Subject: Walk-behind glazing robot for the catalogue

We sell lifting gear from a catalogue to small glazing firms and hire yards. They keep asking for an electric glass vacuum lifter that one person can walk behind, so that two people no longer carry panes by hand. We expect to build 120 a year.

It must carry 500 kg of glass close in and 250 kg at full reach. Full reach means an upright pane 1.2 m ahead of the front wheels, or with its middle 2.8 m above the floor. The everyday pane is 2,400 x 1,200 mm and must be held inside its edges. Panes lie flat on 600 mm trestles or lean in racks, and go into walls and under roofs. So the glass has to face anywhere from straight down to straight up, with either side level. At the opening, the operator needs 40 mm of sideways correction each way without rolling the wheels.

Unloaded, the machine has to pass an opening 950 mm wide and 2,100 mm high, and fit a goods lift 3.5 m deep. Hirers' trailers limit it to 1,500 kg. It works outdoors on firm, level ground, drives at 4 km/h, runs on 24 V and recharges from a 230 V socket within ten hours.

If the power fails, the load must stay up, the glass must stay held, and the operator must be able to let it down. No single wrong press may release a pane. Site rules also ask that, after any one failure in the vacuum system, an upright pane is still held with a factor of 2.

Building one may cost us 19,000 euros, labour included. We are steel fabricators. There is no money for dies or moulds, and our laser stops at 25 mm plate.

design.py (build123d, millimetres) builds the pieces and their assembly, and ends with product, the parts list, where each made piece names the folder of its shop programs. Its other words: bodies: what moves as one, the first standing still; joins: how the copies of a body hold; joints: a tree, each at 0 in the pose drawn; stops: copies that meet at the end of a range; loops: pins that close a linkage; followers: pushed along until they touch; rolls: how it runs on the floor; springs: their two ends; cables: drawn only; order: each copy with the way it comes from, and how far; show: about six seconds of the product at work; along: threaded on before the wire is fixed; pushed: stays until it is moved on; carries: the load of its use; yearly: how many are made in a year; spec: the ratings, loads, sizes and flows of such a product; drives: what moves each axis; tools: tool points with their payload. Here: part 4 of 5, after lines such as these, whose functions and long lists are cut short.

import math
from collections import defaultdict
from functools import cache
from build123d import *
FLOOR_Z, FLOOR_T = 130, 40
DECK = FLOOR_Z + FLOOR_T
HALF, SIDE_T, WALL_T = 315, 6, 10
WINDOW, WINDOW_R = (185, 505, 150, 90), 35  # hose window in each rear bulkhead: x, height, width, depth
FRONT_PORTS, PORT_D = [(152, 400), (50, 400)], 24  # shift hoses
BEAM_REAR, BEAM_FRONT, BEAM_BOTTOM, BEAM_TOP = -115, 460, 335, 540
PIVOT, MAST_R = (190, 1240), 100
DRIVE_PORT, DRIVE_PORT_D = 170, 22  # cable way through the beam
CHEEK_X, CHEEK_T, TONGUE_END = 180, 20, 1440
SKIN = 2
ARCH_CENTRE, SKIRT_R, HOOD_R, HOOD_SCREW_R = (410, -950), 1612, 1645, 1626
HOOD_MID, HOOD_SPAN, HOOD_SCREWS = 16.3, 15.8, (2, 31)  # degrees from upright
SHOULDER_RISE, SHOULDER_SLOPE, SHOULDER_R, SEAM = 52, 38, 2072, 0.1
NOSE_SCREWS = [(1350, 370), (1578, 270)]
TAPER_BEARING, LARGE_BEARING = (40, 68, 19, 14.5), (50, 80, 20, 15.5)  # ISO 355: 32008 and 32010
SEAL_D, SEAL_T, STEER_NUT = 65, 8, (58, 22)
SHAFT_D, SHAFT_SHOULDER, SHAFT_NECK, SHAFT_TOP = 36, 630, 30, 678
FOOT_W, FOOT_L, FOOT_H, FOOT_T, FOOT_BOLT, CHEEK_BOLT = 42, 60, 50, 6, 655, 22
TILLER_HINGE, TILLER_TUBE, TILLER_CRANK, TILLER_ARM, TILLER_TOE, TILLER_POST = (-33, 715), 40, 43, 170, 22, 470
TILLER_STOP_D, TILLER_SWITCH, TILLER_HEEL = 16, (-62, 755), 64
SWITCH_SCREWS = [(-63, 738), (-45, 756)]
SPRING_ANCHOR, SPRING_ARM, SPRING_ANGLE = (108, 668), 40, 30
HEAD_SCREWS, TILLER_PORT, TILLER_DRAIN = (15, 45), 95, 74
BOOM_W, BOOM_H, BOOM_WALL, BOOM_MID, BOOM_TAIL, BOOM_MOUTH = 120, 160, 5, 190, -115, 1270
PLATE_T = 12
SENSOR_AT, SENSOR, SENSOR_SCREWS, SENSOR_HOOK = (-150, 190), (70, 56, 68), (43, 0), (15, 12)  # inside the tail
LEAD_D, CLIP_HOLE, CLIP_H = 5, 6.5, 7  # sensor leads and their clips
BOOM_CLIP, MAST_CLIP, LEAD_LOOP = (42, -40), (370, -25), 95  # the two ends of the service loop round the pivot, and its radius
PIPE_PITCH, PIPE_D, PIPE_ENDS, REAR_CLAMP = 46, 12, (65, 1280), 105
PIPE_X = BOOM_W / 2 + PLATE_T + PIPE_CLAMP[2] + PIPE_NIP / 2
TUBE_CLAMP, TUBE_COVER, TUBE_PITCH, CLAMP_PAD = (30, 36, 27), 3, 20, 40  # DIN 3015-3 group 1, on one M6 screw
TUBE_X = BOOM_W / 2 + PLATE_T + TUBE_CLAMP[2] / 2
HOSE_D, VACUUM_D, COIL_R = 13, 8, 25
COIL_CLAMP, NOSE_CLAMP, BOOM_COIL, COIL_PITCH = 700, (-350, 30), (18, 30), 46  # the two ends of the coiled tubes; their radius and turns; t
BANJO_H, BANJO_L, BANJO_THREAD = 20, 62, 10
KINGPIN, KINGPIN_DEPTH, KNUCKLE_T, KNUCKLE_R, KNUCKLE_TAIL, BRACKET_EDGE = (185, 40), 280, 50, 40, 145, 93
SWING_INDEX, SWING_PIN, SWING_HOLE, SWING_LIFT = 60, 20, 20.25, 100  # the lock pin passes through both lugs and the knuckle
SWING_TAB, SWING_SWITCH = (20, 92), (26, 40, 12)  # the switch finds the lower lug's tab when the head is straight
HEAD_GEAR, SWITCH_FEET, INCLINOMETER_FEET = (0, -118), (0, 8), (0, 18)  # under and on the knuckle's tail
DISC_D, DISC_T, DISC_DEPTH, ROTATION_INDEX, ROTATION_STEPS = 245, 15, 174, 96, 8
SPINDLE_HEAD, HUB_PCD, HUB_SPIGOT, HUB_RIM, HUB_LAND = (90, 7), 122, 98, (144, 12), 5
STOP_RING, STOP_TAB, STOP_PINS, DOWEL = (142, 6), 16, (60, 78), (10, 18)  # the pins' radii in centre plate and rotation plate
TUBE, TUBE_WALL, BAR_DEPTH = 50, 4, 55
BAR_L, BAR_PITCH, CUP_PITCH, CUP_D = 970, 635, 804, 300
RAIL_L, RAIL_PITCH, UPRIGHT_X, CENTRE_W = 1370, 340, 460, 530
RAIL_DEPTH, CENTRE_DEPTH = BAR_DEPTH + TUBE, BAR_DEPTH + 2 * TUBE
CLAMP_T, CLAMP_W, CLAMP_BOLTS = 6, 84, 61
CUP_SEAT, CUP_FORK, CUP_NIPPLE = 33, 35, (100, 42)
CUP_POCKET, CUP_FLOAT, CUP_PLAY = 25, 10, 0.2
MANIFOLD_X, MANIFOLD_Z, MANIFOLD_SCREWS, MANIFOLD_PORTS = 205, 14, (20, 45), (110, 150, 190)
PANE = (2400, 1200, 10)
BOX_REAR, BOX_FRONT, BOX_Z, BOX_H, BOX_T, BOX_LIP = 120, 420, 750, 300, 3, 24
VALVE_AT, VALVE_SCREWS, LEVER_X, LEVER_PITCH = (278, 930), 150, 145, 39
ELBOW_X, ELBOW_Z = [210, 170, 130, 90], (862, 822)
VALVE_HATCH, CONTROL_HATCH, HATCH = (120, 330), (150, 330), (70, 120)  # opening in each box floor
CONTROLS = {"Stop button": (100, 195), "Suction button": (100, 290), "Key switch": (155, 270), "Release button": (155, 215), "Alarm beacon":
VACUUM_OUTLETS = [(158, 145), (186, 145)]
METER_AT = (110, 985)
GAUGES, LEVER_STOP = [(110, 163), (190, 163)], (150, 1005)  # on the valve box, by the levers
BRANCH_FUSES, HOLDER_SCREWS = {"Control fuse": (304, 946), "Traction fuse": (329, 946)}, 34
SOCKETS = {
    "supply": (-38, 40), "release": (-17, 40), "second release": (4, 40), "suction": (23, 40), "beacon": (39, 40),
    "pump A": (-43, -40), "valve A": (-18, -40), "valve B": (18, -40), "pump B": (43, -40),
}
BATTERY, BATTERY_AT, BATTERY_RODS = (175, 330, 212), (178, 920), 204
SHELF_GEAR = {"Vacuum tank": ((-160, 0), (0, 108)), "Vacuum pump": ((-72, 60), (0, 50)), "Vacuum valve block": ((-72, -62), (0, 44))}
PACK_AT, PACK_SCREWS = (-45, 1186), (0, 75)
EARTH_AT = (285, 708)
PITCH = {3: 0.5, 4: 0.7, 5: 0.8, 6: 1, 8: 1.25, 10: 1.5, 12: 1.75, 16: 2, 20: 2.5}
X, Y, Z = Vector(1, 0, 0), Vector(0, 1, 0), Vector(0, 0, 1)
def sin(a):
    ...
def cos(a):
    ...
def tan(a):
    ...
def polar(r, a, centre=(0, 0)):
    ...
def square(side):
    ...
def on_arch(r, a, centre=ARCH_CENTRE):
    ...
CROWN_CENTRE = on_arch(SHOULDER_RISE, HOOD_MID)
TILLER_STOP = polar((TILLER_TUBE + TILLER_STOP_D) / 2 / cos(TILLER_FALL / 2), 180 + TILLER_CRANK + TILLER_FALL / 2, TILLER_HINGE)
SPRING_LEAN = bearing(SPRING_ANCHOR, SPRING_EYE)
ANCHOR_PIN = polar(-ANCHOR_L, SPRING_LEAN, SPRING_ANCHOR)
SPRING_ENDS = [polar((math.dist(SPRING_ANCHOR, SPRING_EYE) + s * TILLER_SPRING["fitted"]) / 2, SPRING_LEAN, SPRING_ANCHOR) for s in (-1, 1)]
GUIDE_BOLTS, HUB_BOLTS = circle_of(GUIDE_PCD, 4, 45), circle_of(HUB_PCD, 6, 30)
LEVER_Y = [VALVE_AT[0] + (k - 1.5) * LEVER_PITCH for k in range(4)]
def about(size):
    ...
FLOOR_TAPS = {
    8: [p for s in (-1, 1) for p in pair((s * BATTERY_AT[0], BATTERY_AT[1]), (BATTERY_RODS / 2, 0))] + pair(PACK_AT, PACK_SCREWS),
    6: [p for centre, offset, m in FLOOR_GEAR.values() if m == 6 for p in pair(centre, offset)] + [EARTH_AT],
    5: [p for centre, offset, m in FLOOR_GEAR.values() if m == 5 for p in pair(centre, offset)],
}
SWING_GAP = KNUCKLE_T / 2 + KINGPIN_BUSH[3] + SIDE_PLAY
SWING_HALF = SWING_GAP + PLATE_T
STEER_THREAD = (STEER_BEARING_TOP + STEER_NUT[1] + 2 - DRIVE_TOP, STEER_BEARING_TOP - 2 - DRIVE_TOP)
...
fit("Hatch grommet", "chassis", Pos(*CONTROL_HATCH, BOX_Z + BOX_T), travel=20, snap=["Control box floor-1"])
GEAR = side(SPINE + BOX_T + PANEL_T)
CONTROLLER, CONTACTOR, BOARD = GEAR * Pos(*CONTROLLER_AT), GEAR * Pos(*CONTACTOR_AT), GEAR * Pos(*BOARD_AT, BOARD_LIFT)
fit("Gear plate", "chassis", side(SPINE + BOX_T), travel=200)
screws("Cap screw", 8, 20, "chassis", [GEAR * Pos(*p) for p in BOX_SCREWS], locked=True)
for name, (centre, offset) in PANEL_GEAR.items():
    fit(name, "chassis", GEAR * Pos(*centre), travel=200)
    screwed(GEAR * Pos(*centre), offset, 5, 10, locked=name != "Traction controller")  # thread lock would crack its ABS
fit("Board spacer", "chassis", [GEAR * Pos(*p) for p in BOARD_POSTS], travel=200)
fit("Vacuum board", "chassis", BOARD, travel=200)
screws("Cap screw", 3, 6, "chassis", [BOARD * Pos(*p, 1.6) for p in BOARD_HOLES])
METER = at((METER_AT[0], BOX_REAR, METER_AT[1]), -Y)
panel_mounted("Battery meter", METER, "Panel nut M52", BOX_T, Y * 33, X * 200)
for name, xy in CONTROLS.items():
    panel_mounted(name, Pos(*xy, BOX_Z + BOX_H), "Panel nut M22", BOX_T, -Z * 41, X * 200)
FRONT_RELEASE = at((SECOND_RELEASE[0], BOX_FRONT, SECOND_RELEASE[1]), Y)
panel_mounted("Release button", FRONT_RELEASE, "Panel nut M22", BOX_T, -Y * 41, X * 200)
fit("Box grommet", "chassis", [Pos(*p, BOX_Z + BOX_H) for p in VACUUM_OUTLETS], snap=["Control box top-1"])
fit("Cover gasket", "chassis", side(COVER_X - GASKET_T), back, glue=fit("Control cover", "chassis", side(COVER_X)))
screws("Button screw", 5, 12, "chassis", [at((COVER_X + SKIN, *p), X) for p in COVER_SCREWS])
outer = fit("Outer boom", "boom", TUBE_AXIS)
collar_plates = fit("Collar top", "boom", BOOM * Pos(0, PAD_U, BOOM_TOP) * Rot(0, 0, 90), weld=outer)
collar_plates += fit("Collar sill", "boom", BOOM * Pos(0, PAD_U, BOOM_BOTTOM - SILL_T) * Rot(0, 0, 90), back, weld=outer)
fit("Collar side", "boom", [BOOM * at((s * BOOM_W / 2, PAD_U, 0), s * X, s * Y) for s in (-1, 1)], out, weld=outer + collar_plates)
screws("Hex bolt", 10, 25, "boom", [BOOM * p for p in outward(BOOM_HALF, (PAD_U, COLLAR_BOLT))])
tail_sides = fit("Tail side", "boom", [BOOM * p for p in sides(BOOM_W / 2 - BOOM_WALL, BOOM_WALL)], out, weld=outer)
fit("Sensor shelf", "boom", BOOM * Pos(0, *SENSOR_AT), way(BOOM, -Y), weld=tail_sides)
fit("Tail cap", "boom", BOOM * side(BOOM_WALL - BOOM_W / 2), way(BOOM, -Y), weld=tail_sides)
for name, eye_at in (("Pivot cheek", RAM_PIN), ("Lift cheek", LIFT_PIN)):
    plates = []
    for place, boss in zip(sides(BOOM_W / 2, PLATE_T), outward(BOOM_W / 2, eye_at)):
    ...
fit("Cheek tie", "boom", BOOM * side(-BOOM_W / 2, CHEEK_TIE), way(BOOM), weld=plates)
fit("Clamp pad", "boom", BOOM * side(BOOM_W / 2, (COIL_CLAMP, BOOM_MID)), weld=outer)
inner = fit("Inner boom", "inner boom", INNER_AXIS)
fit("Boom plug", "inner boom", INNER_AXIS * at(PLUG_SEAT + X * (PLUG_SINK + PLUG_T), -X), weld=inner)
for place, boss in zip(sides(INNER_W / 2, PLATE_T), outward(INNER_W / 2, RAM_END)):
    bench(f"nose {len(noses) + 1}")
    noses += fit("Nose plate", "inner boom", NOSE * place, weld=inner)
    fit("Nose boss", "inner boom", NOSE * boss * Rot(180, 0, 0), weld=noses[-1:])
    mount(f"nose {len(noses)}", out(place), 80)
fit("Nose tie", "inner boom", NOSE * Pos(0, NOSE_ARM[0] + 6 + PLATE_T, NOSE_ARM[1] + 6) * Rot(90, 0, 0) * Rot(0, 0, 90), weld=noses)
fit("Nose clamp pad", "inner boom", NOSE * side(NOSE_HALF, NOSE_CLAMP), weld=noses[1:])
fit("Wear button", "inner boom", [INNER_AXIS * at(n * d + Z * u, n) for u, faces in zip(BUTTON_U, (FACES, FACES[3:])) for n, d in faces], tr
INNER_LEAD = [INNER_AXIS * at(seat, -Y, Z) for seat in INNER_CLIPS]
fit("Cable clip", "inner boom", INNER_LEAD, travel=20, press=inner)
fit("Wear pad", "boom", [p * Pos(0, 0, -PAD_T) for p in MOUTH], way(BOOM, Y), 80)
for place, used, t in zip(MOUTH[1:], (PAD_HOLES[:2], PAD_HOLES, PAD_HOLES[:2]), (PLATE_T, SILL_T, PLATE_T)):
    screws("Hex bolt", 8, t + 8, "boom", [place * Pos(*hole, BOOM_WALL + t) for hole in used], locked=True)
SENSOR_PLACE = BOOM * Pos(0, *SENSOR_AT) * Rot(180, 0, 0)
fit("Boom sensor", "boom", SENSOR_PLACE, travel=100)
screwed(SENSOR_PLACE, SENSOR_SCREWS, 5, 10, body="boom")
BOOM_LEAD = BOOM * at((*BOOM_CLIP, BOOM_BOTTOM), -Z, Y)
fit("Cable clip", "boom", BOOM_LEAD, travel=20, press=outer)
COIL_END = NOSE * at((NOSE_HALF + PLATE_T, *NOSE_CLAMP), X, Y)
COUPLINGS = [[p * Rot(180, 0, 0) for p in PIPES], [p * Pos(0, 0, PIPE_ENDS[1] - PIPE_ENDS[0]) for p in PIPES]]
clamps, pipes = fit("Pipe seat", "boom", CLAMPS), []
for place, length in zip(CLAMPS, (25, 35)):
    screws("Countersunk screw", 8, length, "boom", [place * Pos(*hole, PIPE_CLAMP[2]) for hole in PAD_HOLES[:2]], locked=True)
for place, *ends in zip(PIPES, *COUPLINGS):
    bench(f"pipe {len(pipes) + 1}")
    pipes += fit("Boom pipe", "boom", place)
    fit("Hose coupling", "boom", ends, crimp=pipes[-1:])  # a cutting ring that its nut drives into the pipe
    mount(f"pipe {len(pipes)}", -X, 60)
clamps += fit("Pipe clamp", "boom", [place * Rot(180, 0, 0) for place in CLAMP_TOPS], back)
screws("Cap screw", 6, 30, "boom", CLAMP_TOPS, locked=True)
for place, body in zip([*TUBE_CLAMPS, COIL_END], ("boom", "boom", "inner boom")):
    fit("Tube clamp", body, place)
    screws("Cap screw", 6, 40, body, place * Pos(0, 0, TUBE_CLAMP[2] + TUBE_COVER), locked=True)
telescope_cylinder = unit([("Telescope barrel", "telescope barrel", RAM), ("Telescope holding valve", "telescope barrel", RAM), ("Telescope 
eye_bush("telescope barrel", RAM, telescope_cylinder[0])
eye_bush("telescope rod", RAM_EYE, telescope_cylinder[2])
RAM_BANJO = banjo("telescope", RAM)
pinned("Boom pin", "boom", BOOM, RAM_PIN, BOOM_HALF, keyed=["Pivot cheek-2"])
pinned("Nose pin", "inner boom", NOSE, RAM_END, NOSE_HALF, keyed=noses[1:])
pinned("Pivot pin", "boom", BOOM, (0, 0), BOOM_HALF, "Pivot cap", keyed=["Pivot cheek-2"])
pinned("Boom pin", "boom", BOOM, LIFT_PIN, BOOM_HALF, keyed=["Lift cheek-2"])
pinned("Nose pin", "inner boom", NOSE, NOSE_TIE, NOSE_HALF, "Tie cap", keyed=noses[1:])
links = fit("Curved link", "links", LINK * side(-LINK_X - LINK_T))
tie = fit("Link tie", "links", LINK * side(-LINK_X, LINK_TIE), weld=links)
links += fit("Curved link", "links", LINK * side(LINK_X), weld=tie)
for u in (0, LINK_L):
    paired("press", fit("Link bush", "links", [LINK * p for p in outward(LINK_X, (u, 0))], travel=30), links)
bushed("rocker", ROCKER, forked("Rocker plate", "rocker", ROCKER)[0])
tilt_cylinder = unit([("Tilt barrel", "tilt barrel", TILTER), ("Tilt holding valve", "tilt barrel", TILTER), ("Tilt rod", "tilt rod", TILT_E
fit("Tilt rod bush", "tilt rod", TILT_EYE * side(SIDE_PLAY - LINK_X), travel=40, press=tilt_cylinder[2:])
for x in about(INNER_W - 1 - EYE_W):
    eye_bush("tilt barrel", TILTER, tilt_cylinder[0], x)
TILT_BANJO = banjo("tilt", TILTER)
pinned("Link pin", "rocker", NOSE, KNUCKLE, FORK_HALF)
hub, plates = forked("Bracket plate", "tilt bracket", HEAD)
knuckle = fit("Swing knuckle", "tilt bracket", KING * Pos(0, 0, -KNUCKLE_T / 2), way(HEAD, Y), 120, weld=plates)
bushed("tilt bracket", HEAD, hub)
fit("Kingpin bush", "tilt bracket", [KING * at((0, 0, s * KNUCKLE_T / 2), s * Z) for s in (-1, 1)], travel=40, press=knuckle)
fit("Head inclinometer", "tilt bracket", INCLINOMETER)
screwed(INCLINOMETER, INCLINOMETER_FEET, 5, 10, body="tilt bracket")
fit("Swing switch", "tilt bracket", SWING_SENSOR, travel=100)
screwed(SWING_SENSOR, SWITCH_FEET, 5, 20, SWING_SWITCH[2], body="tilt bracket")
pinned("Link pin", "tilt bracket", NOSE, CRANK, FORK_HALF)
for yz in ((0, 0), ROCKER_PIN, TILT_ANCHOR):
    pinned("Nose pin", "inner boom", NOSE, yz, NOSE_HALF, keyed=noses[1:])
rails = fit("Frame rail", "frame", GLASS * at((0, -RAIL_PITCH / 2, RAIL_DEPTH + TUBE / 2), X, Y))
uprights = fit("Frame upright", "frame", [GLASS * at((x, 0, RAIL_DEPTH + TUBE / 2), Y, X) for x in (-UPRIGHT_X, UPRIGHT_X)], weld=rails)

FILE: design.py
rails += fit("Frame rail", "frame", GLASS * at((0, RAIL_PITCH / 2, RAIL_DEPTH + TUBE / 2), X, Y), way(GLASS, Y), weld=uprights)
paired("weld", fit("Crush sleeve", "frame", [GLASS * Pos(0, y, RAIL_DEPTH) for y in about(RAIL_PITCH)]), rails)
centre_plate = fit("Centre plate", "frame", GLASS * Pos(0, 0, CENTRE_DEPTH), weld=rails)
plate_pin = fit("Stop pin", "frame", GLASS * Pos(*PLATE_PIN, CENTRE_DEPTH), press=centre_plate)
HUB, HUB_MOUTH = (GLASS * Pos(0, 0, depth) * Rot(180, 0, 0) for depth in (CENTRE_DEPTH, HUB_END))
rotation_hub = fit("Rotation hub", "frame", HUB)
screws("Cap screw", 10, 22, "frame", [HUB * Pos(*p, HUB_RIM[1]) for p in HUB_BOLTS], locked=True)
taper_bearing("Large taper bearing", "frame", "swing", GLASS * Pos(0, 0, SPINDLE_SHOULDER - LARGE_BEARING[2]), rotation_hub)
fit("Bearing seal", "frame", GLASS * Pos(0, 0, HUB_FACE - SEAL_T), press=rotation_hub)
RING = GLASS * Pos(0, 0, CENTRE_DEPTH + PLATE_T)
stop_ring = fit("Stop ring", "stop ring", RING)
bench("swing clevis")
DISC = GLASS * Pos(0, 0, DISC_DEPTH)
disc = fit("Rotation plate", "swing", DISC)
fit("Rotation spindle", "swing", GLASS * Pos(0, 0, SPINDLE_SHOULDER) * Rot(180, 0, 0), back, 100, weld=disc)
fit("Lower swing lug", "swing", KING * Pos(0, 0, -SWING_HALF), way(GLASS), weld=disc)
upper_lug = fit("Upper swing lug", "swing", KING * Pos(0, 0, SWING_GAP), way(GLASS), weld=disc)
disc_pin = fit("Stop pin", "swing", DISC * Pos(*DISC_PIN, -STOP_RING[1]), back, press=disc)
mount("swing clevis", way(GLASS), 100)
taper_bearing("Taper bearing", "frame", "swing", HUB_MOUTH * Pos(0, 0, -TAPER_BEARING[2]), rotation_hub)
fit("Shaft locknut", "swing", HUB_MOUTH)
fit("Dust cap", "frame", HUB_MOUTH, travel=30, press=rotation_hub)
MANIFOLDS = {(s, row): GLASS * Pos(s * MANIFOLD_X, row * MANIFOLD_Z, CENTRE_DEPTH) * Rot(0, 0, 90 - 90 * s) for s in (-1, 1) for row in (1, -1)}
for place in MANIFOLDS.values():
    fit("Vacuum manifold", "frame", place, back)
    screws("Cap screw", 6, 25, "frame", [place * at((x, 0, -MANIFOLD_T), -Z) for x in MANIFOLD_SCREWS])
CUPS, cups = {}, []

for column in (0, -1, 1):
    x, bar = column * BAR_PITCH, "Outer crossbar" if column else "Middle crossbar"
    crossings = [GLASS * Pos(x, y) for y in about(RAIL_PITCH)]
    bench(f"crossbar {column + 2}")
    crossbar_copy = fit(bar, "frame", GLASS * at((x, 0, BAR_DEPTH + TUBE / 2), Y, X))
    if not column:
        fit("Crush sleeve", "frame", [place * Pos(0, 0, BAR_DEPTH) for place in crossings], weld=crossbar_copy)
    fit("Tube plug", "frame", [GLASS * at((x, s * BAR_L / 2, BAR_DEPTH + TUBE / 2), s * Y, X) for s in (-1, 1)], press=crossbar_copy)
    for row in (1, -1):
        cup = CUPS[column, row] = GLASS * Pos(x, row * CUP_PITCH / 2) * Rot(0, 0, 90 + 90 * (column or row))
        bench(f"cup {len(CUPS)}")
        cups += unit([("Suction cup", "frame", cup), ("Suction cup back", "frame", cup)], back(cup))[:1]
        fit("Cup spring", "frame", cup * Pos(0, 0, CUP_POCKET))
        mount(f"cup {len(CUPS)}", back(cup), 100)
        screws("Cap screw", 10, 85, "frame", cup * at((-CUP_FORK, 0, BAR_DEPTH + TUBE / 2), -X))
        fit("Locknut M10", "frame", cup * at((CUP_FORK + CUP_PLAY, 0, BAR_DEPTH + TUBE / 2), X), travel=30)  # left short of tight, so that the cup floats
    mount(f"crossbar {column + 2}", back(GLASS), 100)
    for place in crossings:
        if column:
            fit("Clamp plate", "frame", place * Pos(0, 0, BAR_DEPTH - CLAMP_T), back)
            fit("Clamp plate", "frame", place * Pos(0, 0, CENTRE_DEPTH))
            screws("Hex bolt", 8, 130, "frame", [place * Pos(*p, CENTRE_DEPTH + CLAMP_T) for p in square(CLAMP_BOLTS)])
            fit("Locknut M8", "frame", [place * at((*p, BAR_DEPTH - CLAMP_T), -Z) for p in square(CLAMP_BOLTS)], travel=30)
        else:
            screws("Hex bolt", 10, 110, "frame", place * at((0, 0, BAR_DEPTH), -Z), locked=True)
fit("Tube plug", "frame", [GLASS * at((s * RAIL_L / 2, y, RAIL_DEPTH + TUBE / 2), s * X, Y) for y in about(RAIL_PITCH) for s in (-1, 1)], travel=30)
paired("press", bodies["frame"][-4:], [rails[0], rails[0], rails[1], rails[1]])
mount("frame", back(GLASS), 200)
pinned("Kingpin", "swing", KING * Rot(0, 90, 0), (0, 0), SWING_HALF)
SWING_LOCK, ROTATION_PLUNGER = KING * Pos(0, -SWING_INDEX, SWING_HALF), DISC * Pos(*ROTATION_LOCK, DISC_T)
rotation_lock = unit([("Index plunger", "swing", ROTATION_PLUNGER), ("Index plunger pin", "rotation lock", ROTATION_PLUNGER)], way(ROTATION_PLUNGER))
swing_lock = fit("Swing lock pin", "swing lock", SWING_LOCK, travel=SWING_LIFT)

# ---- Tiller
bench("tiller")
tiller_block = fit("Tiller block", "steering", Pos(0, 0, SHAFT_SHOULDER))
tiller_cheeks = fit("Tiller cheek", "steering", sides(FOOT_W / 2, FOOT_T), out, weld=tiller_block)
spring_anchor = fit("Spring anchor", "steering", side(-FOOT_T / 2, SPRING_ANCHOR, SPRING_LEAN), Y)
tiller_stop = fit("Tiller stop", "steering", side(-FOOT_W / 2 - FOOT_T, TILLER_STOP), weld=tiller_cheeks)
fit("Tiller stop", "steering", side(-FOOT_W / 2 - FOOT_T, ANCHOR_PIN), weld=tiller_cheeks + spring_anchor)
screws("Hex bolt", 8, 16, "steering", outward(FOOT_W / 2 + FOOT_T, (CHEEK_BOLT, FOOT_BOLT)), locked=True)
fit("Switch cover", "steering", side(-FOOT_W / 2 - FOOT_T - SKIN), back)
screws("Button screw", 5, 8, "steering", [outward(FOOT_W / 2 + FOOT_T + SKIN, p)[0] for p in SWITCH_SCREWS], locked=True)
bench("handle")
TILLER = lengthwise(TILLER_HINGE, 90 + TILLER_CRANK)
tiller_heel = fit("Tiller heel", "tiller", TILLER)
tiller_arm = fit("Tiller arm", "tiller", TILLER, weld=tiller_heel)
fit("Tiller post", "tiller", TILLER_HEAD * Rot(180, 0, 0), Z, weld=tiller_arm)
fit("Spring lug", "tiller", side(-FOOT_T / 2, TILLER_HINGE, TILLER_CRANK), Y, weld=tiller_heel)
fit("Tiller bush", "tiller", outward(TILLER_TUBE / 2 - 15, TILLER_HINGE), travel=30, press=tiller_heel)
unit([(name, "tiller", TILLER_HEAD) for name in ("Tiller head", "Tiller head cover", "Throttle", "Belly button")], Z)
screws("Button screw", 8, 16, "tiller", [TILLER_HEAD * at((TILLER_TUBE / 2, 0, -z), X) for z in HEAD_SCREWS], locked=True)
fit("Tiller grommet", "tiller", TILLER * at((0, TILLER_TUBE / 2, TILLER_PORT), Y), snap=tiller_arm)
mount("handle", Z, 120)
pinned("Tiller pin", "steering", HERE, TILLER_HINGE, FOOT_W / 2 + FOOT_T, "Tiller cap", 5, (6, 16))
SWITCH = outward(FOOT_W / 2 + FOOT_T, TILLER_SWITCH)[1]
fit("Tiller switch", "steering", SWITCH)
fit("Tiller spring", "steering", lengthwise(SPRING_ENDS[0], SPRING_LEAN), back, 140)
mount("tiller", Z, path=[[0, 0, 52], [0, -400, 0]])
screws("Cap screw", 10, 70, "steering", outward(FOOT_W / 2 + FOOT_T, (0, FOOT_BOLT))[0])
fit("Locknut M10", "steering", outward(FOOT_W / 2 + FOOT_T, (0, FOOT_BOLT))[1], travel=30)

# ---- Covers: TIG corner welds, dressed
bench("nose cover")
nose_cover = fit("Nose cover", "chassis", side(-CHEEK_X - CHEEK_T))
fit("Nose skirt", "chassis", sides(CHEEK_X + CHEEK_T, SKIN), out, weld=nose_cover)
mount("nose cover", Z, 300)
screws("Button screw", 6, 12, "chassis", [p for yz in NOSE_SCREWS for p in outward(CHEEK_X + CHEEK_T + SKIN, yz)])
bench("hood")
RADIAL, FORWARD = Vector(0, sin(HOOD_MID), cos(HOOD_MID)), Vector(0, cos(HOOD_MID), -sin(HOOD_MID))
crown = fit("Hood crown", "chassis", at((0, *on_arch(HOOD_R, HOOD_MID, CROWN_CENTRE)), RADIAL, FORWARD))
bevels = [at((s * HALF, *on_arch(HOOD_R, HOOD_MID)), RADIAL * cos(SHOULDER_SLOPE) + X * s * sin(SHOULDER_SLOPE), s * FORWARD) for s in (-1, 1)]
shoulders = fit("Hood shoulder", "chassis", bevels, weld=crown)
paired("weld", fit("Hood skirt", "chassis", sides(HALF, SKIN), out), shoulders)
mount("hood", Z, path=[[0, 0, 50], [0, 700, 0]])
screws("Button screw", 6, 10, "chassis", [p for a in HOOD_SCREWS for p in outward(HALF + SKIN, on_arch(HOOD_SCREW_R, a))])
fit("Glass pane", "frame", GLASS * Pos(0, 0, -PANE[2]), back)  # the load: only vacuum holds it to the frame


# ================================================================ Hoses, tubes and wires
# Rails: two 12 V 100 Ah batteries in series give 24 V through the 150 A main fuse and the isolator; the charger (15 A) feeds them through its own 20 A fuse.
#   230 V, 2 A: charging inlet to the charger; the inlet's earth pin has its own screw in the floor plate.
#   24 V, 150 A, 25 mm2: main fuse, isolator, main contactor, start contactor, 2000 W pump motor (105 A at most), pump controller.
#   24 V, 5 A: the power pack's control fuse feeds the load limiter, which alone works start contactor and pump controller. It reads the valve's eight spool switches,
#     the lift cylinder's pressure, the boom's length and angle and, through the boom sensor's reel, the head's inclinometer and swing switch.
#     From these it weighs the load in any pose of the head against the chart: 500 kg with the boom in, falling to 250 kg run out, at every luff angle. It sounds at 90 %.
#     From 110 %, or if a sensor fails, the pump runs only for telescope in, and stops if any other lever is moved with it. Luff down is barred above level, where it
#     lengthens the reach: the counterbalance valve stays shut without the pump. It is freed with the boom right in and under 750 kg, where it takes 1,170 kg to tip.
#     With the head swung, the chart holds up to 20 degrees and falls to 230 kg at 35 and 80 kg at 50, and luff up stops there: the machine then stands a 7 degree cross slope with its arms folded.
#     On its lowest stop, where the pressure tells nothing, the boom cannot be run out.
#   24 V, 200 A peak, 16 mm2: main contactor, 100 A slow fuse, traction controller, 1200 W drive motor (59 A, 175 A at its peak torque); brake and encoder share a five-core lead.
#   24 V, 15 A, 2.5 mm2: control fuse, key switch, vacuum board and battery meter; from the key switch through both stop buttons to the main contactor's coil,
#     which returns through the charger's interlock contact, open while it has mains.
#   Either stop button, or the mains cord, thus drops travel and hydraulics and lets the brake close, while vacuum pumps and alarm stay alive.
#   Traction controller inputs: throttle and belly switch by the tiller cable, tiller switch by its own lead.
#   Vacuum board: a 5 A fuse and a relay for each 60 W pump, run by its -0.65 bar switch while the suction button is held or either -0.10 bar switch finds a pane.
#     Each release solenoid has its own contact in each release button: the first button switches its plus, the second its return, on two plugs, and nothing latches.
#     The cups vent only while both are held. One closed contact or bridged lead vents nothing, and sounds the beacon.
#   24 V, 2 A: the beacon has its own fuse at the battery, ahead of main fuse, isolator and key. With a pane on the cups, either -0.60 bar switch sounds it,
#     and so does a third relay, which drops if the board loses power.
# Oil: pump, valve bank, two lines to each cylinder, back to the tank. The pump controller runs the pump at the flow of the lever that is moved (of two, the lower), in l/min
#   for bore and rod side: luff 5.4 and 4.0, telescope 3.4 and 1.7, tilt 4.5 and 3.5, shift 1.1. At full lever it so works at the load's pressure, with the relief valve shut.
#   Without power, the red knob on the right rear bulkhead pulls open a sprung poppet in the lift cylinder's valve: the oil returns through an orifice and the luff spool's open centre.
# Vacuum: circuits A and B, each with pump, water trap, valve block, tank, gauge and three cups. A fitting on the frame shuts if its tube is pulled out.
# Leads end at their terminals, and plugs and lugs are not drawn
cables = []
HOSE, PALE, RED, WIRE, EARTHED, STEEL_PIPE = "#16181b rubber", "#e8e8e4 plastic", "#b3261e plastic", "black plastic", "#8fb52a plastic", "zinc steel"


def lay(d, finish, stations):
    """stations: body, point and direction; where that is None, the line runs smoothly on."""
    through = []
    for k, (body, point, heading) in enumerate(stations):
        point = Vector(point)
        if heading is None:
            heading = (point - Vector(stations[k - 1][1])).normalized() + (Vector(stations[k + 1][1]) - point).normalized()
        if not k or (point - Vector(stations[k - 1][1])).length > 0.5:
            through.append([body, [round(v, 1) for v in point], [round(v, 3) for v in heading.normalized()]])
    cables.append({"d": d, "finish": finish, "through": through})


def free(body, *points, frame=HERE):
    return [(body, spot(frame, *p), None) for p in points]


def port(body, place, *point, into=None):
    """A line leaves a fitting along its z, or runs into one along a direction."""
    return [(body, spot(place, *point), way(place, into or Z))]


def dressed(body, d, *corners, frame=HERE):
    """Straight runs between corners, bent to five diameters or as wide as the runs allow."""
    points = [spot(frame, *p) for p in corners]
    runs = [b - a for a, b in zip(points, points[1:])]
    half = [0, *[tan(a.get_angle(b) / 2) for a, b in zip(runs, runs[1:])], 0]
    room = [run.length / max(a + b, 1e-6) for run, a, b in zip(runs, half, half[1:])]
    setback = [0, *[min(5 * d, a, b) * h for a, b, h in zip(room, room[1:], half[1:])], 0]
    return [(body, p, run) for k, run in enumerate(runs) for p in (points[k] + run.normalized() * setback[k], points[k + 1] - run.normalized() * setback[k + 1])]


def wire(d, finish, *corners):
    lay(d, finish, dressed("chassis", d, *corners))


def coil(bodies_along, start, end, up, turns, r=COIL_R):
    """A coiled tube that begins heading along up."""
    axis = end - start
    for _ in range(3):
        across = up.cross(axis).normalized()
        axis = end - start + across * r * (1 - cos(360 * turns))
    rise, steps = axis.normalized().cross(across), round(4 * turns)
    return [(bodies_along[k * len(bodies_along) // (steps + 1)], start + axis * k / steps + (across * (cos(90 * k) - 1) + rise * sin(90 * k)) * r,
             axis / (2 * math.pi * turns) + (rise * cos(90 * k) - across * sin(90 * k)) * r) for k in range(steps + 1)]


_, WINDOW_Y, WINDOW_Z = spot(BULKHEAD, 0, WINDOW[1], WALL_T / 2)
FERRULES = [[port("chassis", place, 0, 90, 30, into=Y) for place in row] for row in ELBOWS]
VALVE_UNDERSIDE, VALVE_FACE = VALVE_AT[1] - 35, -LEVER_X - 33
LOW_ROW, HOSE_ROW, TOP_ROW = WINDOW_Z - 22, WINDOW_Z + 18, WINDOW_Z + 35  # in the left window

# ---- Oil: pipes inside the valve box, and the hoses to the power pack, which pass between the batteries
for row, z, spools in zip(ELBOWS, ELBOW_Z, (LEVER_Y[:2], LEVER_Y[2:])):
    for k, (place, x) in enumerate(zip(row, ELBOW_X)):
        y = spools[k < 2] + LEVER_PITCH / 2
        end = [(-x, y, VALVE_UNDERSIDE + 30), (VALVE_FACE, y, VALVE_UNDERSIDE + 30)] if x > -VALVE_FACE else [(-x, y, VALVE_UNDERSIDE)]
        wire(8, STEEL_PIPE, spot(place, 0, 0, -ELBOW_STUB), (-x, y, z), *end)
for k, (x, lane, y) in enumerate(((-100, -135, 30), (-120, -158, -30))):
    z = LOW_ROW + 2 - 20 * k
    wire(HOSE_D, HOSE, (x, 356, VALVE_UNDERSIDE), (x, 356, LOW_ROW), (lane, 470, LOW_ROW), (-50, 580 + 20 * k, z), (-50, 780, z), (PACK_AT[0], PACK_AT[1] + y, 510 - 30 * k), spot(PACK, 0, y, 150))

# ---- Oil: round the boom's pivot, inside the circle that the tiller sweeps, to the telescope cylinder and to the pipes for the tilt cylinder
for k, x in enumerate(ELBOW_X):
    lane, wide = -97 + 15 * (k // 2), 17 * (k % 2)
    rising = FERRULES[0][k] + free("chassis", (0.25 * lane - 0.75 * x, 78, 1040), (0.85 * lane - 0.15 * x, 42 - wide, 1110)) + free("boom", (lane, -22 - wide, 1190))
    if k < 2:
        along = free("boom", (lane, -150 - wide, 128 + wide), (lane - 4, -45, 132 + wide), (lane - 10, 100, 116 + wide), (lane - 10, 172 + 42 * k, 72 + 12 * k), frame=BOOM)
        lay(HOSE_D, HOSE, rising + along + port("telescope barrel", RAM, -56, 0, 72 + 38 * k, into=X))
    else:
        w = BOOM_MID + about(PIPE_PITCH)[k - 2]
        lay(HOSE_D, HOSE, rising + free("boom", (lane, -148 - 10 * (k - 2), w - 36), (-PIPE_X + 3, -70, w - 2), frame=BOOM) + port("boom", COUPLINGS[0][k - 2], 0, 0, 62, into=-Z))

# ---- Oil: the free loops at the nose
NOSE_LOOPS = [
    ([(-86, -917, 24)], [(-84, -698, -72), (-84, -495, -86), (-84, -406, -13), (-84, -447, 135), (-82, -579, 298), (-35, -680, 352)], TILTER * Pos(0, -68, 100)),
    ([(-96, -1020, 118), (-101, -918, 2)], [(-100, -759, -155), (-100, -585, -213), (-100, -422, -148), (-99, -335, 44), (-92, -303, 225), (-50, -350, 352)], TILT_BANJO),
]
for coupling, (near, far, inlet) in zip(COUPLINGS[1], NOSE_LOOPS):
    lay(HOSE_D, HOSE, port("boom", coupling, 0, 0, 62) + free("boom", *near, frame=NOSE) + free("inner boom", *far, frame=NOSE) + port("tilt barrel", inlet, into=-Z))

# ---- Oil: along the lift and telescope cylinders, from the rod side to the holding valve
for kind, ferrule, valve_top in (("lift", LIFT_BANJO, 210), ("telescope", RAM_BANJO, 125)):
    lay(HOSE_D, HOSE, port(f"{kind} barrel", ferrule) + port(f"{kind} barrel", ferrule, 0, 0, ROD_PORTS[kind].origin.Z - BANJO_L - valve_top))

# ---- Oil: under the valve box and through the window to the shift and lift cylinders
for k, x in enumerate(ELBOW_X):
    lane = -228 + 25 * k
    sag = FERRULES[1][k] + free("chassis", (-x, 130, 662), (-x - 2 * k, 200, 648), (0.5 * (lane - x), 275, 678), (lane, 360, HOSE_ROW + 4))
    window = [(lane, WINDOW_Y, HOSE_ROW), (lane, 500, HOSE_ROW)]
    if k < 2:
        (hole, z), inlet, aisle = FRONT_PORTS[1 - k], spot(SHIFTER, 40, 0, SHIFT_PORTS[1 - k]), 20 * k - 72
        run = dressed("chassis", HOSE_D, *window, (aisle, 735 - 10 * k, HOSE_ROW), (aisle + 110, 1095, 545), (hole, 1160, 450), (hole, 1215, z), (hole, 1330, z), (inlet.X, 1420, inlet.Z), inlet)
    else:
        inlet = spot(LIFT, -25, 62, 70 + 40 * k)
        drop = inlet.X - 92 + 16 * k
        run = dressed("chassis", HOSE_D, *window, (drop, inlet.Y, 600), (drop, inlet.Y, inlet.Z), inlet)
        run[-1] = ("lift barrel", *run[-1][1:])
    lay(HOSE_D, HOSE, sag + run)

# ---- The pull cable of the lowering knob, under the right shelf
lay(6, WIRE, port("chassis", LOWERING, 0, 0, -36, into=-Z) + free("chassis", (215, 680, 404)) + port("lift barrel", LIFT, *LOWERING_VALVE, into=-X))


# ---- From under the hood into the control box
def riser(column, row):
    """Corners through the right window and the box's floor, one lane of three by four."""
    x, y, z = CONTROL_HATCH[0] + 22 * (column - 1), CONTROL_HATCH[1] + 48 - 18 * row, WINDOW_Z + 27 - 18 * row
    return [(x + 22, 485, z), (x, y, z), (x, y, BOX_Z + 35)]


def up_the_aisle(x, column, row):
    lane = riser(column, row)
    return [(x, 780, 520), (x, 620 + x, lane[0][2]), *lane]


def stud(place, *point, out_to):
    """Corners that run into a terminal from straight outside it."""
    end = spot(place, *point)
    return [(out_to, end.Y, end.Z), end]


def from_above(place, *point, z):
    end = spot(place, *point)
    return [end, (end.X, end.Y, z)]


def post(hand, end, x, y):
    return spot(BATTERIES[hand], x, BATTERY_POSTS[end][1] + y, POST_Z - DECK)


def socket(name, out_to):
    return stud(BOARD, *SOCKETS[name], 14, out_to=out_to)


def branch(name, end, out_to):
    return stud(GEAR * Pos(*BRANCH_FUSES[name]), 0, 15 * end, 34, out_to=out_to)


def holder(name, end, z):
    return from_above(ON_FLOOR[name], 0, 15 * end, 34, z=z)


def tail(name, z, x=0, y=0):
    return from_above(Pos(*CONTROLS[name], BOX_Z + BOX_H), x, y, -42, z=z)


LIVE_IN, LIVE_OUT = (lambda out_to, y=y: stud(CONTACTOR, 0, y, 70, out_to=out_to) for y in (-16, 16))
M1, M2, MINUS, PLUS = (lambda out_to, p=p: stud(CONTROLLER, *p, CONTROLLER_CASE[2] + 8, out_to=out_to) for p in CONTROLLER_STUDS)
FUSE_OUT, FUSE_IN = (spot(ON_FLOOR["Main fuse"], 0, y, 40) for y in (-30, 30))
CHARGER, LIMITER, POST_Z = ON_FLOOR["Charger"], ON_FLOOR["Load limiter"], DECK + BATTERY[2] + 10

wire(9, RED, post("left", 0, 9, 0), post("right", 0, -9, 0))
wire(9, RED, post("right", 1, -9, 0), (FUSE_IN.X, FUSE_IN.Y, POST_Z), FUSE_IN)
ISOLATOR_IN, ISOLATOR_OUT = ([spot(ISOLATOR, x, y, z), spot(ISOLATOR, x, y, z - run)] for (x, y, z), run in zip(ISOLATOR_STUDS, (75, 50)))
PUMP_PLUS, PUMP_MOTOR, PUMP_MINUS = ([spot(PUMP_DRIVER, *p, CONTROLLER_CASE[2] + 8 + z) for z in (0, run)] for p, run in zip(PUMP_STUDS, (45, 80, 105)))
wire(9, RED, FUSE_OUT, (FUSE_OUT.X, FUSE_OUT.Y, 345), (72, 800, 345), (72, ISOLATOR_IN[1].Y, 335), *ISOLATOR_IN[::-1])
wire(9, RED, *ISOLATOR_OUT, (72, ISOLATOR_OUT[1].Y, 350), (70, ISOLATOR_OUT[1].Y, riser(1, 0)[0][2]), *riser(1, 0), (170, 365, 850), *LIVE_IN(170))
wire(9, RED, *from_above(PACK, -118, -12, 210, z=435), (-110, 1108, 435), (82, 1108, 435), *up_the_aisle(83, 2, 0), (192, 378, 850), *LIVE_OUT(192))
wire(9, RED, *PUMP_PLUS, *from_above(PACK, -118, -12, 210, z=PUMP_PLUS[0].Z)[::-1])
wire(9, WIRE, *PUMP_MOTOR, (-230, PUMP_MOTOR[1].Y, 415), (-230, PACK_AT[1] + 12, 415), *from_above(PACK, -118, 12, 210, z=415)[::-1])
wire(9, WIRE, *PUMP_MINUS, (-BATTERY_AT[0], PUMP_MINUS[1].Y, POST_Z), post("left", 1, 0, 9))
wire(7, WIRE, post("left", 1, 9, 0), (-5, post("left", 1, 0, 0).Y, POST_Z), (0, 950, 430), *up_the_aisle(57, 1, 1)[:-1], (150, 360, 745), (139, 350, 780), (139, 314, 782), (166, 288, 778), *MINUS(166))
wire(7, RED, *LIVE_OUT(160)[::-1], (178, 347, 962), *branch("Traction fuse", 1, 160))
wire(7, RED, *branch("Traction fuse", -1, 166)[::-1], *PLUS(166))
wire(4, RED, *from_above(CHARGER, -85, 30, 70, z=285), (76, 735, 285), *holder("Charger fuse", -1, 285)[::-1])
wire(4, RED, *holder("Charger fuse", 1, 240), FUSE_OUT + (0, -45, 30), FUSE_OUT + (0, -30, -4), FUSE_OUT + (0, -5, -4))
wire(4, WIRE, *from_above(CHARGER, -85, 0, 70, z=310), (76, 720, 310), (-70, 1000, 310), (-70, 1030, 420), *from_above(BATTERIES["left"], *BATTERY_POSTS[1], BATTERY[2] + 15, z=420)[::-1])
wire(7, WIRE, spot(INLET, 0, 0, -36), *from_above(CHARGER, 70, 30, 70, z=280)[::-1])
wire(3, EARTHED, spot(INLET, 6, 0, -36), spot(INLET, 6, 0, -52), (296, 610, 262), (296, EARTH_AT[1] + 30, 262), spot(EARTH, 0, 30, 2), spot(EARTH, 0, 6, 2))
wire(3, RED, *holder("Alarm fuse", 1, 235), FUSE_IN + (-28, 0, 25), FUSE_IN + (-28, 0, -4), FUSE_IN + (-5, 0, -4))
wire(3, RED, *holder("Alarm fuse", -1, 380), *up_the_aisle(46, 0, 1), (135, 352, 880), (198, 345, 895), (198, 205, 950), (120, 197, 985), socket("supply", 0)[1] + Y * 5)

# ---- Load limiter
wire(8, WIRE, (-140, 362, VALVE_UNDERSIDE), (-140, 362, LOW_ROW + 16), (-195, 420, LOW_ROW), (-195, 490, LOW_ROW - 10), (-76, 512, 540), (-76, 560, 300), *from_above(LIMITER, 50, -35, 45, z=290)[::-1])
wire(6, WIRE, *from_above(LIMITER, 60, 35, 45, z=290), (-76, 735, 290), (-52, 820, 260), (-52, 1080, 260), (-72, 1112, 405), *from_above(PACK, -95, 0, 198, z=405)[::-1])
wire(5, WIRE, *from_above(LIMITER, 40, 35, 45, z=302), (-76, 745, 302), (-44, 825, 272), (-44, 1075, 272), (-22, 1112, 373), *[spot(PUMP_DRIVER, 53, -22, CONTROLLER_CASE[2] + z) for z in (40, 0)])
sensed = spot(LIFT, 60, 62, 190)
lay(5, WIRE, port("lift barrel", LIFT, 60, 62, 190, into=X)
    + dressed("chassis", 5, (80, sensed.Y - 20, sensed.Z), (80, 590, 455), (-84, 590, 455), (-84, 632, 300), *from_above(LIMITER, 55, 12, 45, z=290)[::-1]))
# Between its clips on boom and mast the boom sensor's lead lies in a free loop over the pivot boss: 400 long, of which the top of the luff takes 365
lay(LEAD_D, WIRE, port("boom", SENSOR_PLACE, 0, 0, SENSOR[2]) + free("boom", (14, -128, 92), frame=BOOM) + port("boom", BOOM_LEAD, 0, 0, CLIP_H, into=X)
    + free("boom", (36, *polar(LEAD_LOOP, 85, PIVOT))) + free("chassis", (30, *polar(LEAD_LOOP - 15, 25, PIVOT)), spot(MAST_LEAD, 110, 0, 2 * CLIP_H))
    + dressed("chassis", LEAD_D, spot(MAST_LEAD, 10, 0, CLIP_H), spot(MAST_LEAD, -400, 0, CLIP_H), (0, 500, 560), (-68, 560, 470), (-70, 596, 300), *from_above(LIMITER, 55, -12, 45, z=290)[::-1]))
# The reel pays out its cable to the inner boom's tail; from there it runs on to the nose, and in a coil, which takes up the tilt, to the head
lay(LEAD_D, WIRE, port("boom", BOOM, SENSOR_HOOK[0], SENSOR_AT[0] + SENSOR[1] / 2, BOOM_MID - INNER_CLIPS[0].Y + CLIP_H, into=Y)
    + [station for place in INNER_LEAD for station in port("inner boom", place, 0, 0, CLIP_H, into=X)] + free("inner boom", (15, -325, 55), (15, -290, 12), frame=NOSE)
    + coil(("inner boom",), spot(NOSE, 15, -275, -22), spot(NOSE, 15, -75, -22), -way(NOSE), 9, 3 * LEAD_D)
    + dressed("tilt bracket", LEAD_D, (10, 0, -42), (10, 32, -30), (5, 32, 9), (5, KINGPIN[0] - SWING_TAB[1] - 2 - SWING_SWITCH[1], 9), frame=HEAD))
lay(3, WIRE, dressed("tilt bracket", 3, (5, 46, 9), (5, 34, 9), (9, 34, 79), (9, KINGPIN[0] + HEAD_GEAR[1] - 12, 79), frame=HEAD))

# ---- Inside the control box, and across to the stop button by the levers
wire(4, RED, *LIVE_IN(152)[::-1], (150, 335, 915), *branch("Control fuse", -1, 140))
wire(4, RED, *branch("Control fuse", 1, 155)[::-1], *tail("Key switch", 950, y=5)[::-1])
wire(3, RED, *tail("Key switch", 992, x=-5), *tail("Stop button", 992, x=4)[::-1])
ACROSS = [(-LEVER_STOP[0], 386, LEVER_STOP[1] - 11), (-LEVER_STOP[0], 384, 900), (-140, 380, 715), (-165, 420, TOP_ROW), (-165, 475, TOP_ROW), (-130, 515, 708), (125, 530, 705), *riser(0, 0), (122, 402, 860)]
wire(3, RED, *ACROSS, (122, 402, 1001), (122, 230, 1001), *tail("Stop button", 988, x=-4)[::-1])
wire(3, RED, *[Vector(p) + (-2.5, 2.5, 2.5) for p in ACROSS], (112, 408, 950), spot(CONTACTOR, 22, 4, 45))
wire(3, WIRE, *from_above(CHARGER, -85, -30, 70, z=270), (80, 568, 290), (80, 568, riser(2, 1)[0][2]), *riser(2, 1), (182, 335, 880), (124, 322, 905), (112, 316, 942), spot(CONTACTOR, -22, -4, 45))
wire(4, RED, *tail("Key switch", 975, y=-5), (140, 192, 975), *socket("supply", 115))
wire(4, WIRE, socket("supply", 0)[1] - Y * 5, (112, 187, 985), (126, 232, 935), (139, 232, 862), *MINUS(140))
wire(3, WIRE, spot(METER, 0, 0, -34), (METER_AT[0], 170, METER_AT[1]), (METER_AT[0], 170, 950), (102, 192, 950), *socket("supply", 102))
wire(4, WIRE, *tail("Release button", 992), socket("release", 0)[1])
wire(4, WIRE, spot(FRONT_RELEASE, 0, 0, -42), spot(FRONT_RELEASE, 0, 0, -62), (146, 290, 890), (128, 240, 960), *socket("second release", 122))
wire(3, WIRE, *tail("Suction button", 980), (108, 262, 975), *socket("suction", 108))
wire(4, WIRE, *tail("Alarm beacon", 992), (116, 330, 992), *socket("beacon", 116))

# ---- Drive: down through the beam, with a loop for the steering
SIGNALS = [lambda out_to, x=x: stud(CONTROLLER, x, 22, CONTROLLER_CASE[2], out_to=out_to) for x in (-30, 0, 30)]
for k, (d, finish, start) in enumerate(((7, RED, M1(148)), (7, WIRE, M2(160)), (5, WIRE, SIGNALS[1](172)))):
    x, y = polar(4.2, 120 * k)
    down, level = (CONTROL_HATCH[0] - 16 + 14 * k, CONTROL_HATCH[1] - 50), 574 + 9 * k
    fixed = dressed("chassis", d, *start[::-1], (*down, BOX_Z + 18), (*down, level + 10), (90, DRIVE_PORT + y - 8, level), (x, DRIVE_PORT + y, level), (x, DRIVE_PORT + y, BEAM_BOTTOM - 2))
    z = 306 - 8 * k
    loop_round = free("chassis", (x + 26 + 5 * k, DRIVE_PORT + y + 2, z), (115, 155, z), (180, 118, z)) + free("steering", (182, 60, z), (130, 33, z))
    lay(d, finish, fixed + loop_round + port("steering", HERE, 84, 33, z, into=-X))

# ---- Tiller
inside = [spot(TILLER_HEAD, *HEAD_LEAD, 20), spot(TILLER_HEAD, *HEAD_LEAD, -80), spot(TILLER, 0, -10, TILLER_ARM), *[spot(TILLER, 0, y, TILLER_PORT) for y in (-12.5, 13, 28)]]
lay(8, WIRE, dressed("tiller", 8, *inside) + free("steering", (6, -8, 812), (32, 55, 748)) + free("chassis", (72, 125, 695), (125, 205, 680))
    + dressed("chassis", 8, (165, 262, 700), (174, 284, 722), (176, 284, 785), *SIGNALS[0](184)))
lay(4, WIRE, port("steering", SWITCH, 0, 0, 26) + free("steering", (72, -42, 756), (64, 30, 752)) + free("chassis", (95, 115, 700), (145, 205, 672))
    + dressed("chassis", 4, (176, 270, 690), (176, 300, 715), (176, 300, 790), *SIGNALS[2](178)))

# ---- Vacuum circuits
for k, (circuit, hand, row) in enumerate((("A", "left", 1), ("B", "right", -1))):
    tank, pump, valves = (SHELVES[hand] * Pos(*centre, BOX_T) for centre, _ in SHELF_GEAR.values())

    def to_box(place, point, column):
        """Circuit A crosses behind the lift cylinder; each line has a height of its own."""
        lane, y, z = riser(column, 3 - k), 550 + 15 * column, 580 + 12 * column
        if hand == "left":
            return [*from_above(place, *point, z=z), (-110, y, z), (110 + 15 * column, y, z), (lane[0][0], 530, lane[0][2]), *lane]
        return [*from_above(place, *point, z=lane[0][2]), *lane]

    wire(VACUUM_D, PALE, *from_above(pump, 0, 20, 86, z=550), *from_above(valves, 0, 18, 84, z=550)[::-1])
    wire(VACUUM_D, PALE, *from_above(tank, 0, 0, 110, z=565), *from_above(valves, -21, 0, 36, z=565)[::-1])
    for d, name, place, point, column in ((5, "pump", pump, (-14, -25, 56), 0), (7, "valve", valves, (0, -18, 78), 1)):
        corners, (turn_in, end) = to_box(place, point, column), socket(f"{name} {circuit}", CONTROL_HATCH[0] + 22 * (column - 1))
        wire(d, WIRE, *corners[:-1], (*corners[-1][:2], 850 + 38 * k), *[(*turn_in[:2], 850)] * (1 - k), turn_in, end)
    gauge, lane = GAUGES[1 - k], 25 * k - 210
    across = [(200, 560, 722), (-150, 560, 722)] if k else [(-258, 560, 680)]
    wire(6, PALE, *from_above(valves, 21, 20, 36, z=across[0][2] - 40), *across, (lane, 495, TOP_ROW), (lane, 420, TOP_ROW), (lane + 10, 345, 715), (17 * k - 145, 290, 718), (17 * k - 145, 290, 785),
         *from_above(DIALS[1 - k], 0, 0, -34, z=785)[::-1])
    x, y = VACUUM_OUTLETS[k]
    end_w, coil_w = about(TUBE_PITCH)[1 - k], about(COIL_PITCH)[1 - k]
    w = BOOM_MID + end_w
    in_box = dressed("chassis", VACUUM_D, *to_box(valves, (21, -20, 36), 2), (192, 300 + 20 * k, 830 + 30 * k), (192, 200, 850 + 20 * k), (x, y, 940), (x, y, BOX_Z + BOX_H + 12))
    to_boom = free("chassis", (x - 12, 128, 1120), (112 + 10 * k, 60 + 16 * k, 1200)) + free("boom", (TUBE_X + 2, -105 + 15 * k, w - 55), (TUBE_X, -20, w - 3), frame=BOOM)
    along = dressed("boom", VACUUM_D, (TUBE_X, REAR_CLAMP - 50, w), (TUBE_X, COIL_CLAMP + 18, w), frame=BOOM)
    stretch = coil(("boom", "inner boom"), spot(BOOM, TUBE_X - 2, COIL_CLAMP + 65, BOOM_MID + coil_w + 30), spot(COIL_END, -65, coil_w - 30, 10), way(BOOM), BOOM_COIL[1], BOOM_COIL[0])
    feed = MANIFOLDS[1, row] * Pos(MANIFOLD_PORTS[1], 0, 14)
    bight = spot(NOSE, 150 + 45 * k, -190, 70 - 110 * k)
    to_head = dressed("inner boom", VACUUM_D, *[(u, end_w, TUBE_CLAMP[2] / 2) for u in about(CLAMP_PAD)], frame=COIL_END) + [("inner boom", bight - way(GLASS, Y) * 42 - Y * 28 - X * 8, None)]
    spiral = coil(("inner boom", "frame"), bight, spot(feed, 0, row * 45, 90), way(GLASS, Y), 8.5 - k / 2)
    lay(VACUUM_D, PALE, in_box + to_boom + along + stretch + to_head + spiral + free("frame", (0, row * 8, 55), frame=feed) + port("frame", feed, into=-Z))
    lay(VACUUM_D, PALE, dressed("frame", VACUUM_D, *[(s * x, row * y, CENTRE_DEPTH - MANIFOLD_T / 2) for s, x, y in
        ((1, MANIFOLD_X, MANIFOLD_Z), (1, 150, MANIFOLD_Z), (1, 70, 120), (-1, 70, 120), (-1, 150, MANIFOLD_Z), (-1, MANIFOLD_X, MANIFOLD_Z))], frame=GLASS))
for (column, row), cup in CUPS.items():
    s = column or -row
    nipple = cup * Pos(CUP_NIPPLE[0], 0, CUP_NIPPLE[1])
    inlet = MANIFOLDS[s, row if column else -row] * Pos(MANIFOLD_PORTS[2 if column else 0], 0, 14)
    lay(VACUUM_D, PALE, port("frame", nipple) + coil(("frame",), spot(nipple, 0, 0, 150), spot(inlet, 0, 0, 45), way(GLASS), 9.5 if column else 10.5) + port("frame", inlet, into=-Z))

# ================================================================ Product
PINK, BLACK, ZINC, BRONZE = "#d6309a paint", "#1d2126 paint", "zinc steel", "bronze"
S355, S235, DC01, ALLOY = "structural steel S355", "mild steel S235", "steel DC01", "alloy steel 42CrMo4"
MADE = {
    (S355, PINK): """Floor plate, Beam core, Beam foot, Spine plate, Mast rear plate, Mast front plate, Pivot boss, Foot boss, Long boss, Battery tray, Rear bulkhead, Right rear bulkhead,
        Front bulkhead, Side plate, Left nose cheek, Right nose cheek, Stabiliser lug, Stabiliser stop, Stabiliser arm, Stabiliser block, Lug backing, Castor pad, Outer boom, Collar side, Collar top, Collar sill,
        Tail cap, Tail side, Sensor shelf, Pivot cheek, Lift cheek, Cheek tie, Clamp pad, Link hub, Rocker plate, Curved link, Link tie, Bracket plate, Swing knuckle, Lower swing lug, Upper swing lug,
        Rotation plate, Rotation spindle, Centre plate, Frame rail, Frame upright, Outer crossbar, Middle crossbar, Crush sleeve, Clamp plate, Boom pipe""",
    (S355, BLACK): """Nose boss, Inner boom, Boom plug, Nose plate, Nose tie, Nose clamp pad, Shift arm, Steering flange, Tiller block, Tiller cheek, Tiller stop, Tiller arm, Tiller post, Tiller heel,
        Spring lug, Spring anchor, Wheel hub""",
    (S235, "#2b3138 paint"): "Inner counterweight, Outer counterweight",
    (DC01, BLACK): """Hood skirt, Hood shoulder, Hood crown, Nose cover, Nose skirt, Valve box, Valve box floor, Valve box top, Valve cover, Control box, Control box floor,
        Control box top, Control cover, Vacuum shelf, Switch cover""",
    (S235, ZINC): "Battery clamp",
    (S355, ZINC): "Steering shaft, Steering stem, Axle guide, Axle collar, Bearing spacer, Rotation hub, Stop ring, Pin keeper, Pin cap, Pivot cap, Tie cap, Tiller cap, Weight cap",
    (ALLOY, ZINC): "Pivot pin, Tiller pin",
    (ALLOY, "chrome"): "Boom pin, Foot pin, Nose pin, Link pin, Kingpin",
    ("hardened shaft steel", "chrome"): "Axle",
    ("phosphor bronze", BRONZE): "Flanged bush, Pivot bush, Axle bush",
    ("acetal (POM)", "white plastic"): "Wear pad, Wear button",
    ("spring steel", "blackened steel"): "Tiller spring, Cup spring",
    ("aluminium 6061-T6", "aluminium"): "Gear plate",
    ("aluminium 6061-T6", BLACK): "Pipe seat, Pipe clamp",
    ("FR4", "green plastic"): "Vacuum board",
}
pieces = {name: {"folder": name.lower().replace(" ", "_"), "material": material, "finish": finish} for (material, finish), names in MADE.items() for name in map(str.strip, names.split(","))}
for name, folder in {"Foot boss": "short_boss", "Nose boss": "short_boss", "Nose clamp pad": "clamp_pad", "Valve cover": "box_cover", "Control cover": "box_cover"}.items():
    pieces[name]["folder"] = folder


def thread(male, d, pitch, start, end):
    return {"male": male, "d": d, "pitch": pitch, "from": list(start), "to": list(end)}


def on_axis(male, d, pitch, z0, z1):
    return [thread(male, d, pitch, (0, 0, z0), (0, 0, z1))]


def bought(what, *parts, threads=None):
    """parts: name, finish, material, grams; the threads are the first part's."""
    for name, finish, material, grams in parts:
        pieces[name] = {"bought": what, "finish": finish, "material": material, "grams": grams}
    if threads:
        pieces[parts[0][0]]["threads"] = threads


STANDARDS = {"Cap screw": "ISO4762", "Hex bolt": "ISO4017", "Countersunk screw": "ISO10642", "Button screw": "ISO7380", "Locknut": "ISO10511", "Washer": "ISO7089", "Tie rod": "ROD"}

for name in places:
    kind, _, size = name.partition(",")[0].rpartition(" ")
    if kind in STANDARDS:
        pieces[name] = {"bought": f"{STANDARDS[kind]} {size}", "finish": ZINC}
pieces["Thin nut M14"], pieces["Locknut M16"] = {"bought": "ISO4035 M14x1.5"}, {"bought": "ISO10511 M16x1.5"}
pieces["Floor plate"]["threads"] = [thread(False, m, PITCH[m], (*p, FLOOR_T), (*p, FLOOR_T - 2 * m - 2)) for m, spots in FLOOR_TAPS.items() for p in spots]
pieces["Steering shaft"]["threads"] = on_axis(True, 40, 1.5, *STEER_THREAD)
pieces["Rotation spindle"]["threads"] = on_axis(True, 40, 1.5, *SPINDLE_THREAD)
PLASTIC, RUBBER, ALUMINIUM = "black plastic", "black rubber", "aluminium"
bought("countersunk socket screw DIN 7991 M20x180, 10.9", ("Countersunk screw M20x180", ZINC, "steel", 460), threads=on_axis(True, 20, 2.5, -8, -180))
bought("hexagon weld nut DIN 929 M5, unplated", ("Weld nut M5", BLACK, "steel", 2), threads=on_axis(False, 5, 0.8, 0, 4))
bought("spring pin ISO 8752 8x70", ("Spring pin 8x70", "blackened steel", "steel", 16))
bought("spring pin ISO 8752 8x16", ("Spring pin 8x16", ZINC, "steel", 4))
bought("shaft locknut KM8, M40x1.5, self-locking", ("Shaft locknut", "steel", "steel", 85), threads=on_axis(False, 40, 1.5, 0, 9))
bought("precision locknut M40x1.5, 58x22, with face holes and axial locking screws", ("Steering nut", "steel", "steel", 230), threads=on_axis(False, 40, 1.5, 0, STEER_NUT[1]))
bought("shaft seal 58x68x8, NBR", ("Shaft seal", RUBBER, "rubber NBR", 15))
bought("shaft seal 65x80x8 with dust lip, NBR", ("Bearing seal", RUBBER, "rubber NBR", 25))
bought("rod wiper 50x60x7, NBR on a metal case", ("Axle wiper", RUBBER, "rubber NBR", 15))
bought("dowel pin ISO 2338 10m6x18", ("Stop pin", "steel", "steel", 11))
bought("tapered roller bearing 32010 X, 50x80x20", ("Large taper bearing cup", "steel", "steel", 125), ("Large taper bearing cone", "steel", "steel", 245))
bought("tapered roller bearing 32008 X, 40x68x19", ("Taper bearing cup", "steel", "steel", 95), ("Taper bearing cone", "steel", "steel", 180))
bought("sealed ball bearing 6010-2RS, 50x80x16", ("Wheel bearing outer ring", "steel", "steel", 165), ("Wheel bearing inner ring", "steel", "steel", 100))
bought("wrapped plain bush ISO 3547 16x18x15, PTFE lined", ("Tiller bush", BRONZE, "bronze", 6))
bought("flanged bush ISO 3547 35x39x26, steel backed, PTFE lined, 140 MPa", ("Kingpin bush", "steel", "steel", 55))
bought("self-lubricating bush 25x32x20, manganese bronze with graphite plugs, 100 MPa", ("Link bush", BRONZE, "bronze", 45))
bought("self-lubricating bush 25x32x40, manganese bronze with graphite plugs, 100 MPa", ("Eye bush", BRONZE, "bronze", 90))
bought("solid rubber wheel 15x4.5-8 on a split rim, 1040 kg at 6 km/h", ("Front tyre", "#2a2d31 rubber", "rubber", 8800), ("Front rim", "#33373c paint", "steel", 4600))
bought("hub cap 80 mm with a grease plug", ("Hub cap", "#33373c paint", "steel", 110), ("Hub cap plug", ZINC, "steel", 20))
bought("horizontal drive wheel 300x100: motor 24 V 1200 W, 30:1 gearbox, spring brake, speed encoder", ("Drive motor", BLACK, "steel", 24000), ("Drive brake", ALUMINIUM, "aluminium", 1400),
       ("Drive rim", "#4a4e54 paint", "cast iron", 9500), ("Drive tyre", "#e2a93b plastic", "polyurethane", 3000))
bought("heavy swivel castor 100x37, cast nylon on ball bearings, 700 kg, holes 80x60", ("Castor fork", BLACK, "steel", 1350), ("Castor wheel", "#eeaa3c plastic", "PA6", 400))
bought("tiller control head 24 V with butterfly throttle and belly switch", ("Tiller head", PLASTIC, "PA6", 1500), ("Tiller head cover", "#69727e plastic", "PA6", 150),
       ("Throttle", "#f07d32 plastic", "PA6", 160), ("Belly button", "#d2404a plastic", "PA6", 70), threads=[thread(False, 8, 1.25, (16.8, 0, -z), (3, 0, -z)) for z in HEAD_SCREWS])
bought("inductive proximity switch M12x1, flush, 4 mm range, 24 V", ("Tiller switch", "nickel", "brass", 25), threads=on_axis(True, 12, 1, 0, -FOOT_T))
bought("hydraulic cylinder 63/32 x 537, 16 MPa, with counterbalance valve, cable-pulled lowering valve and 4-20 mA pressure sensor", ("Lift barrel", BLACK, "steel", 11500),
       ("Lift holding valve", ZINC, "steel", 1200), ("Pressure sensor", ZINC, "steel", 100), ("Lift rod", "chrome", "steel", 4700), ("Lift rod eye", BLACK, "steel", 820))
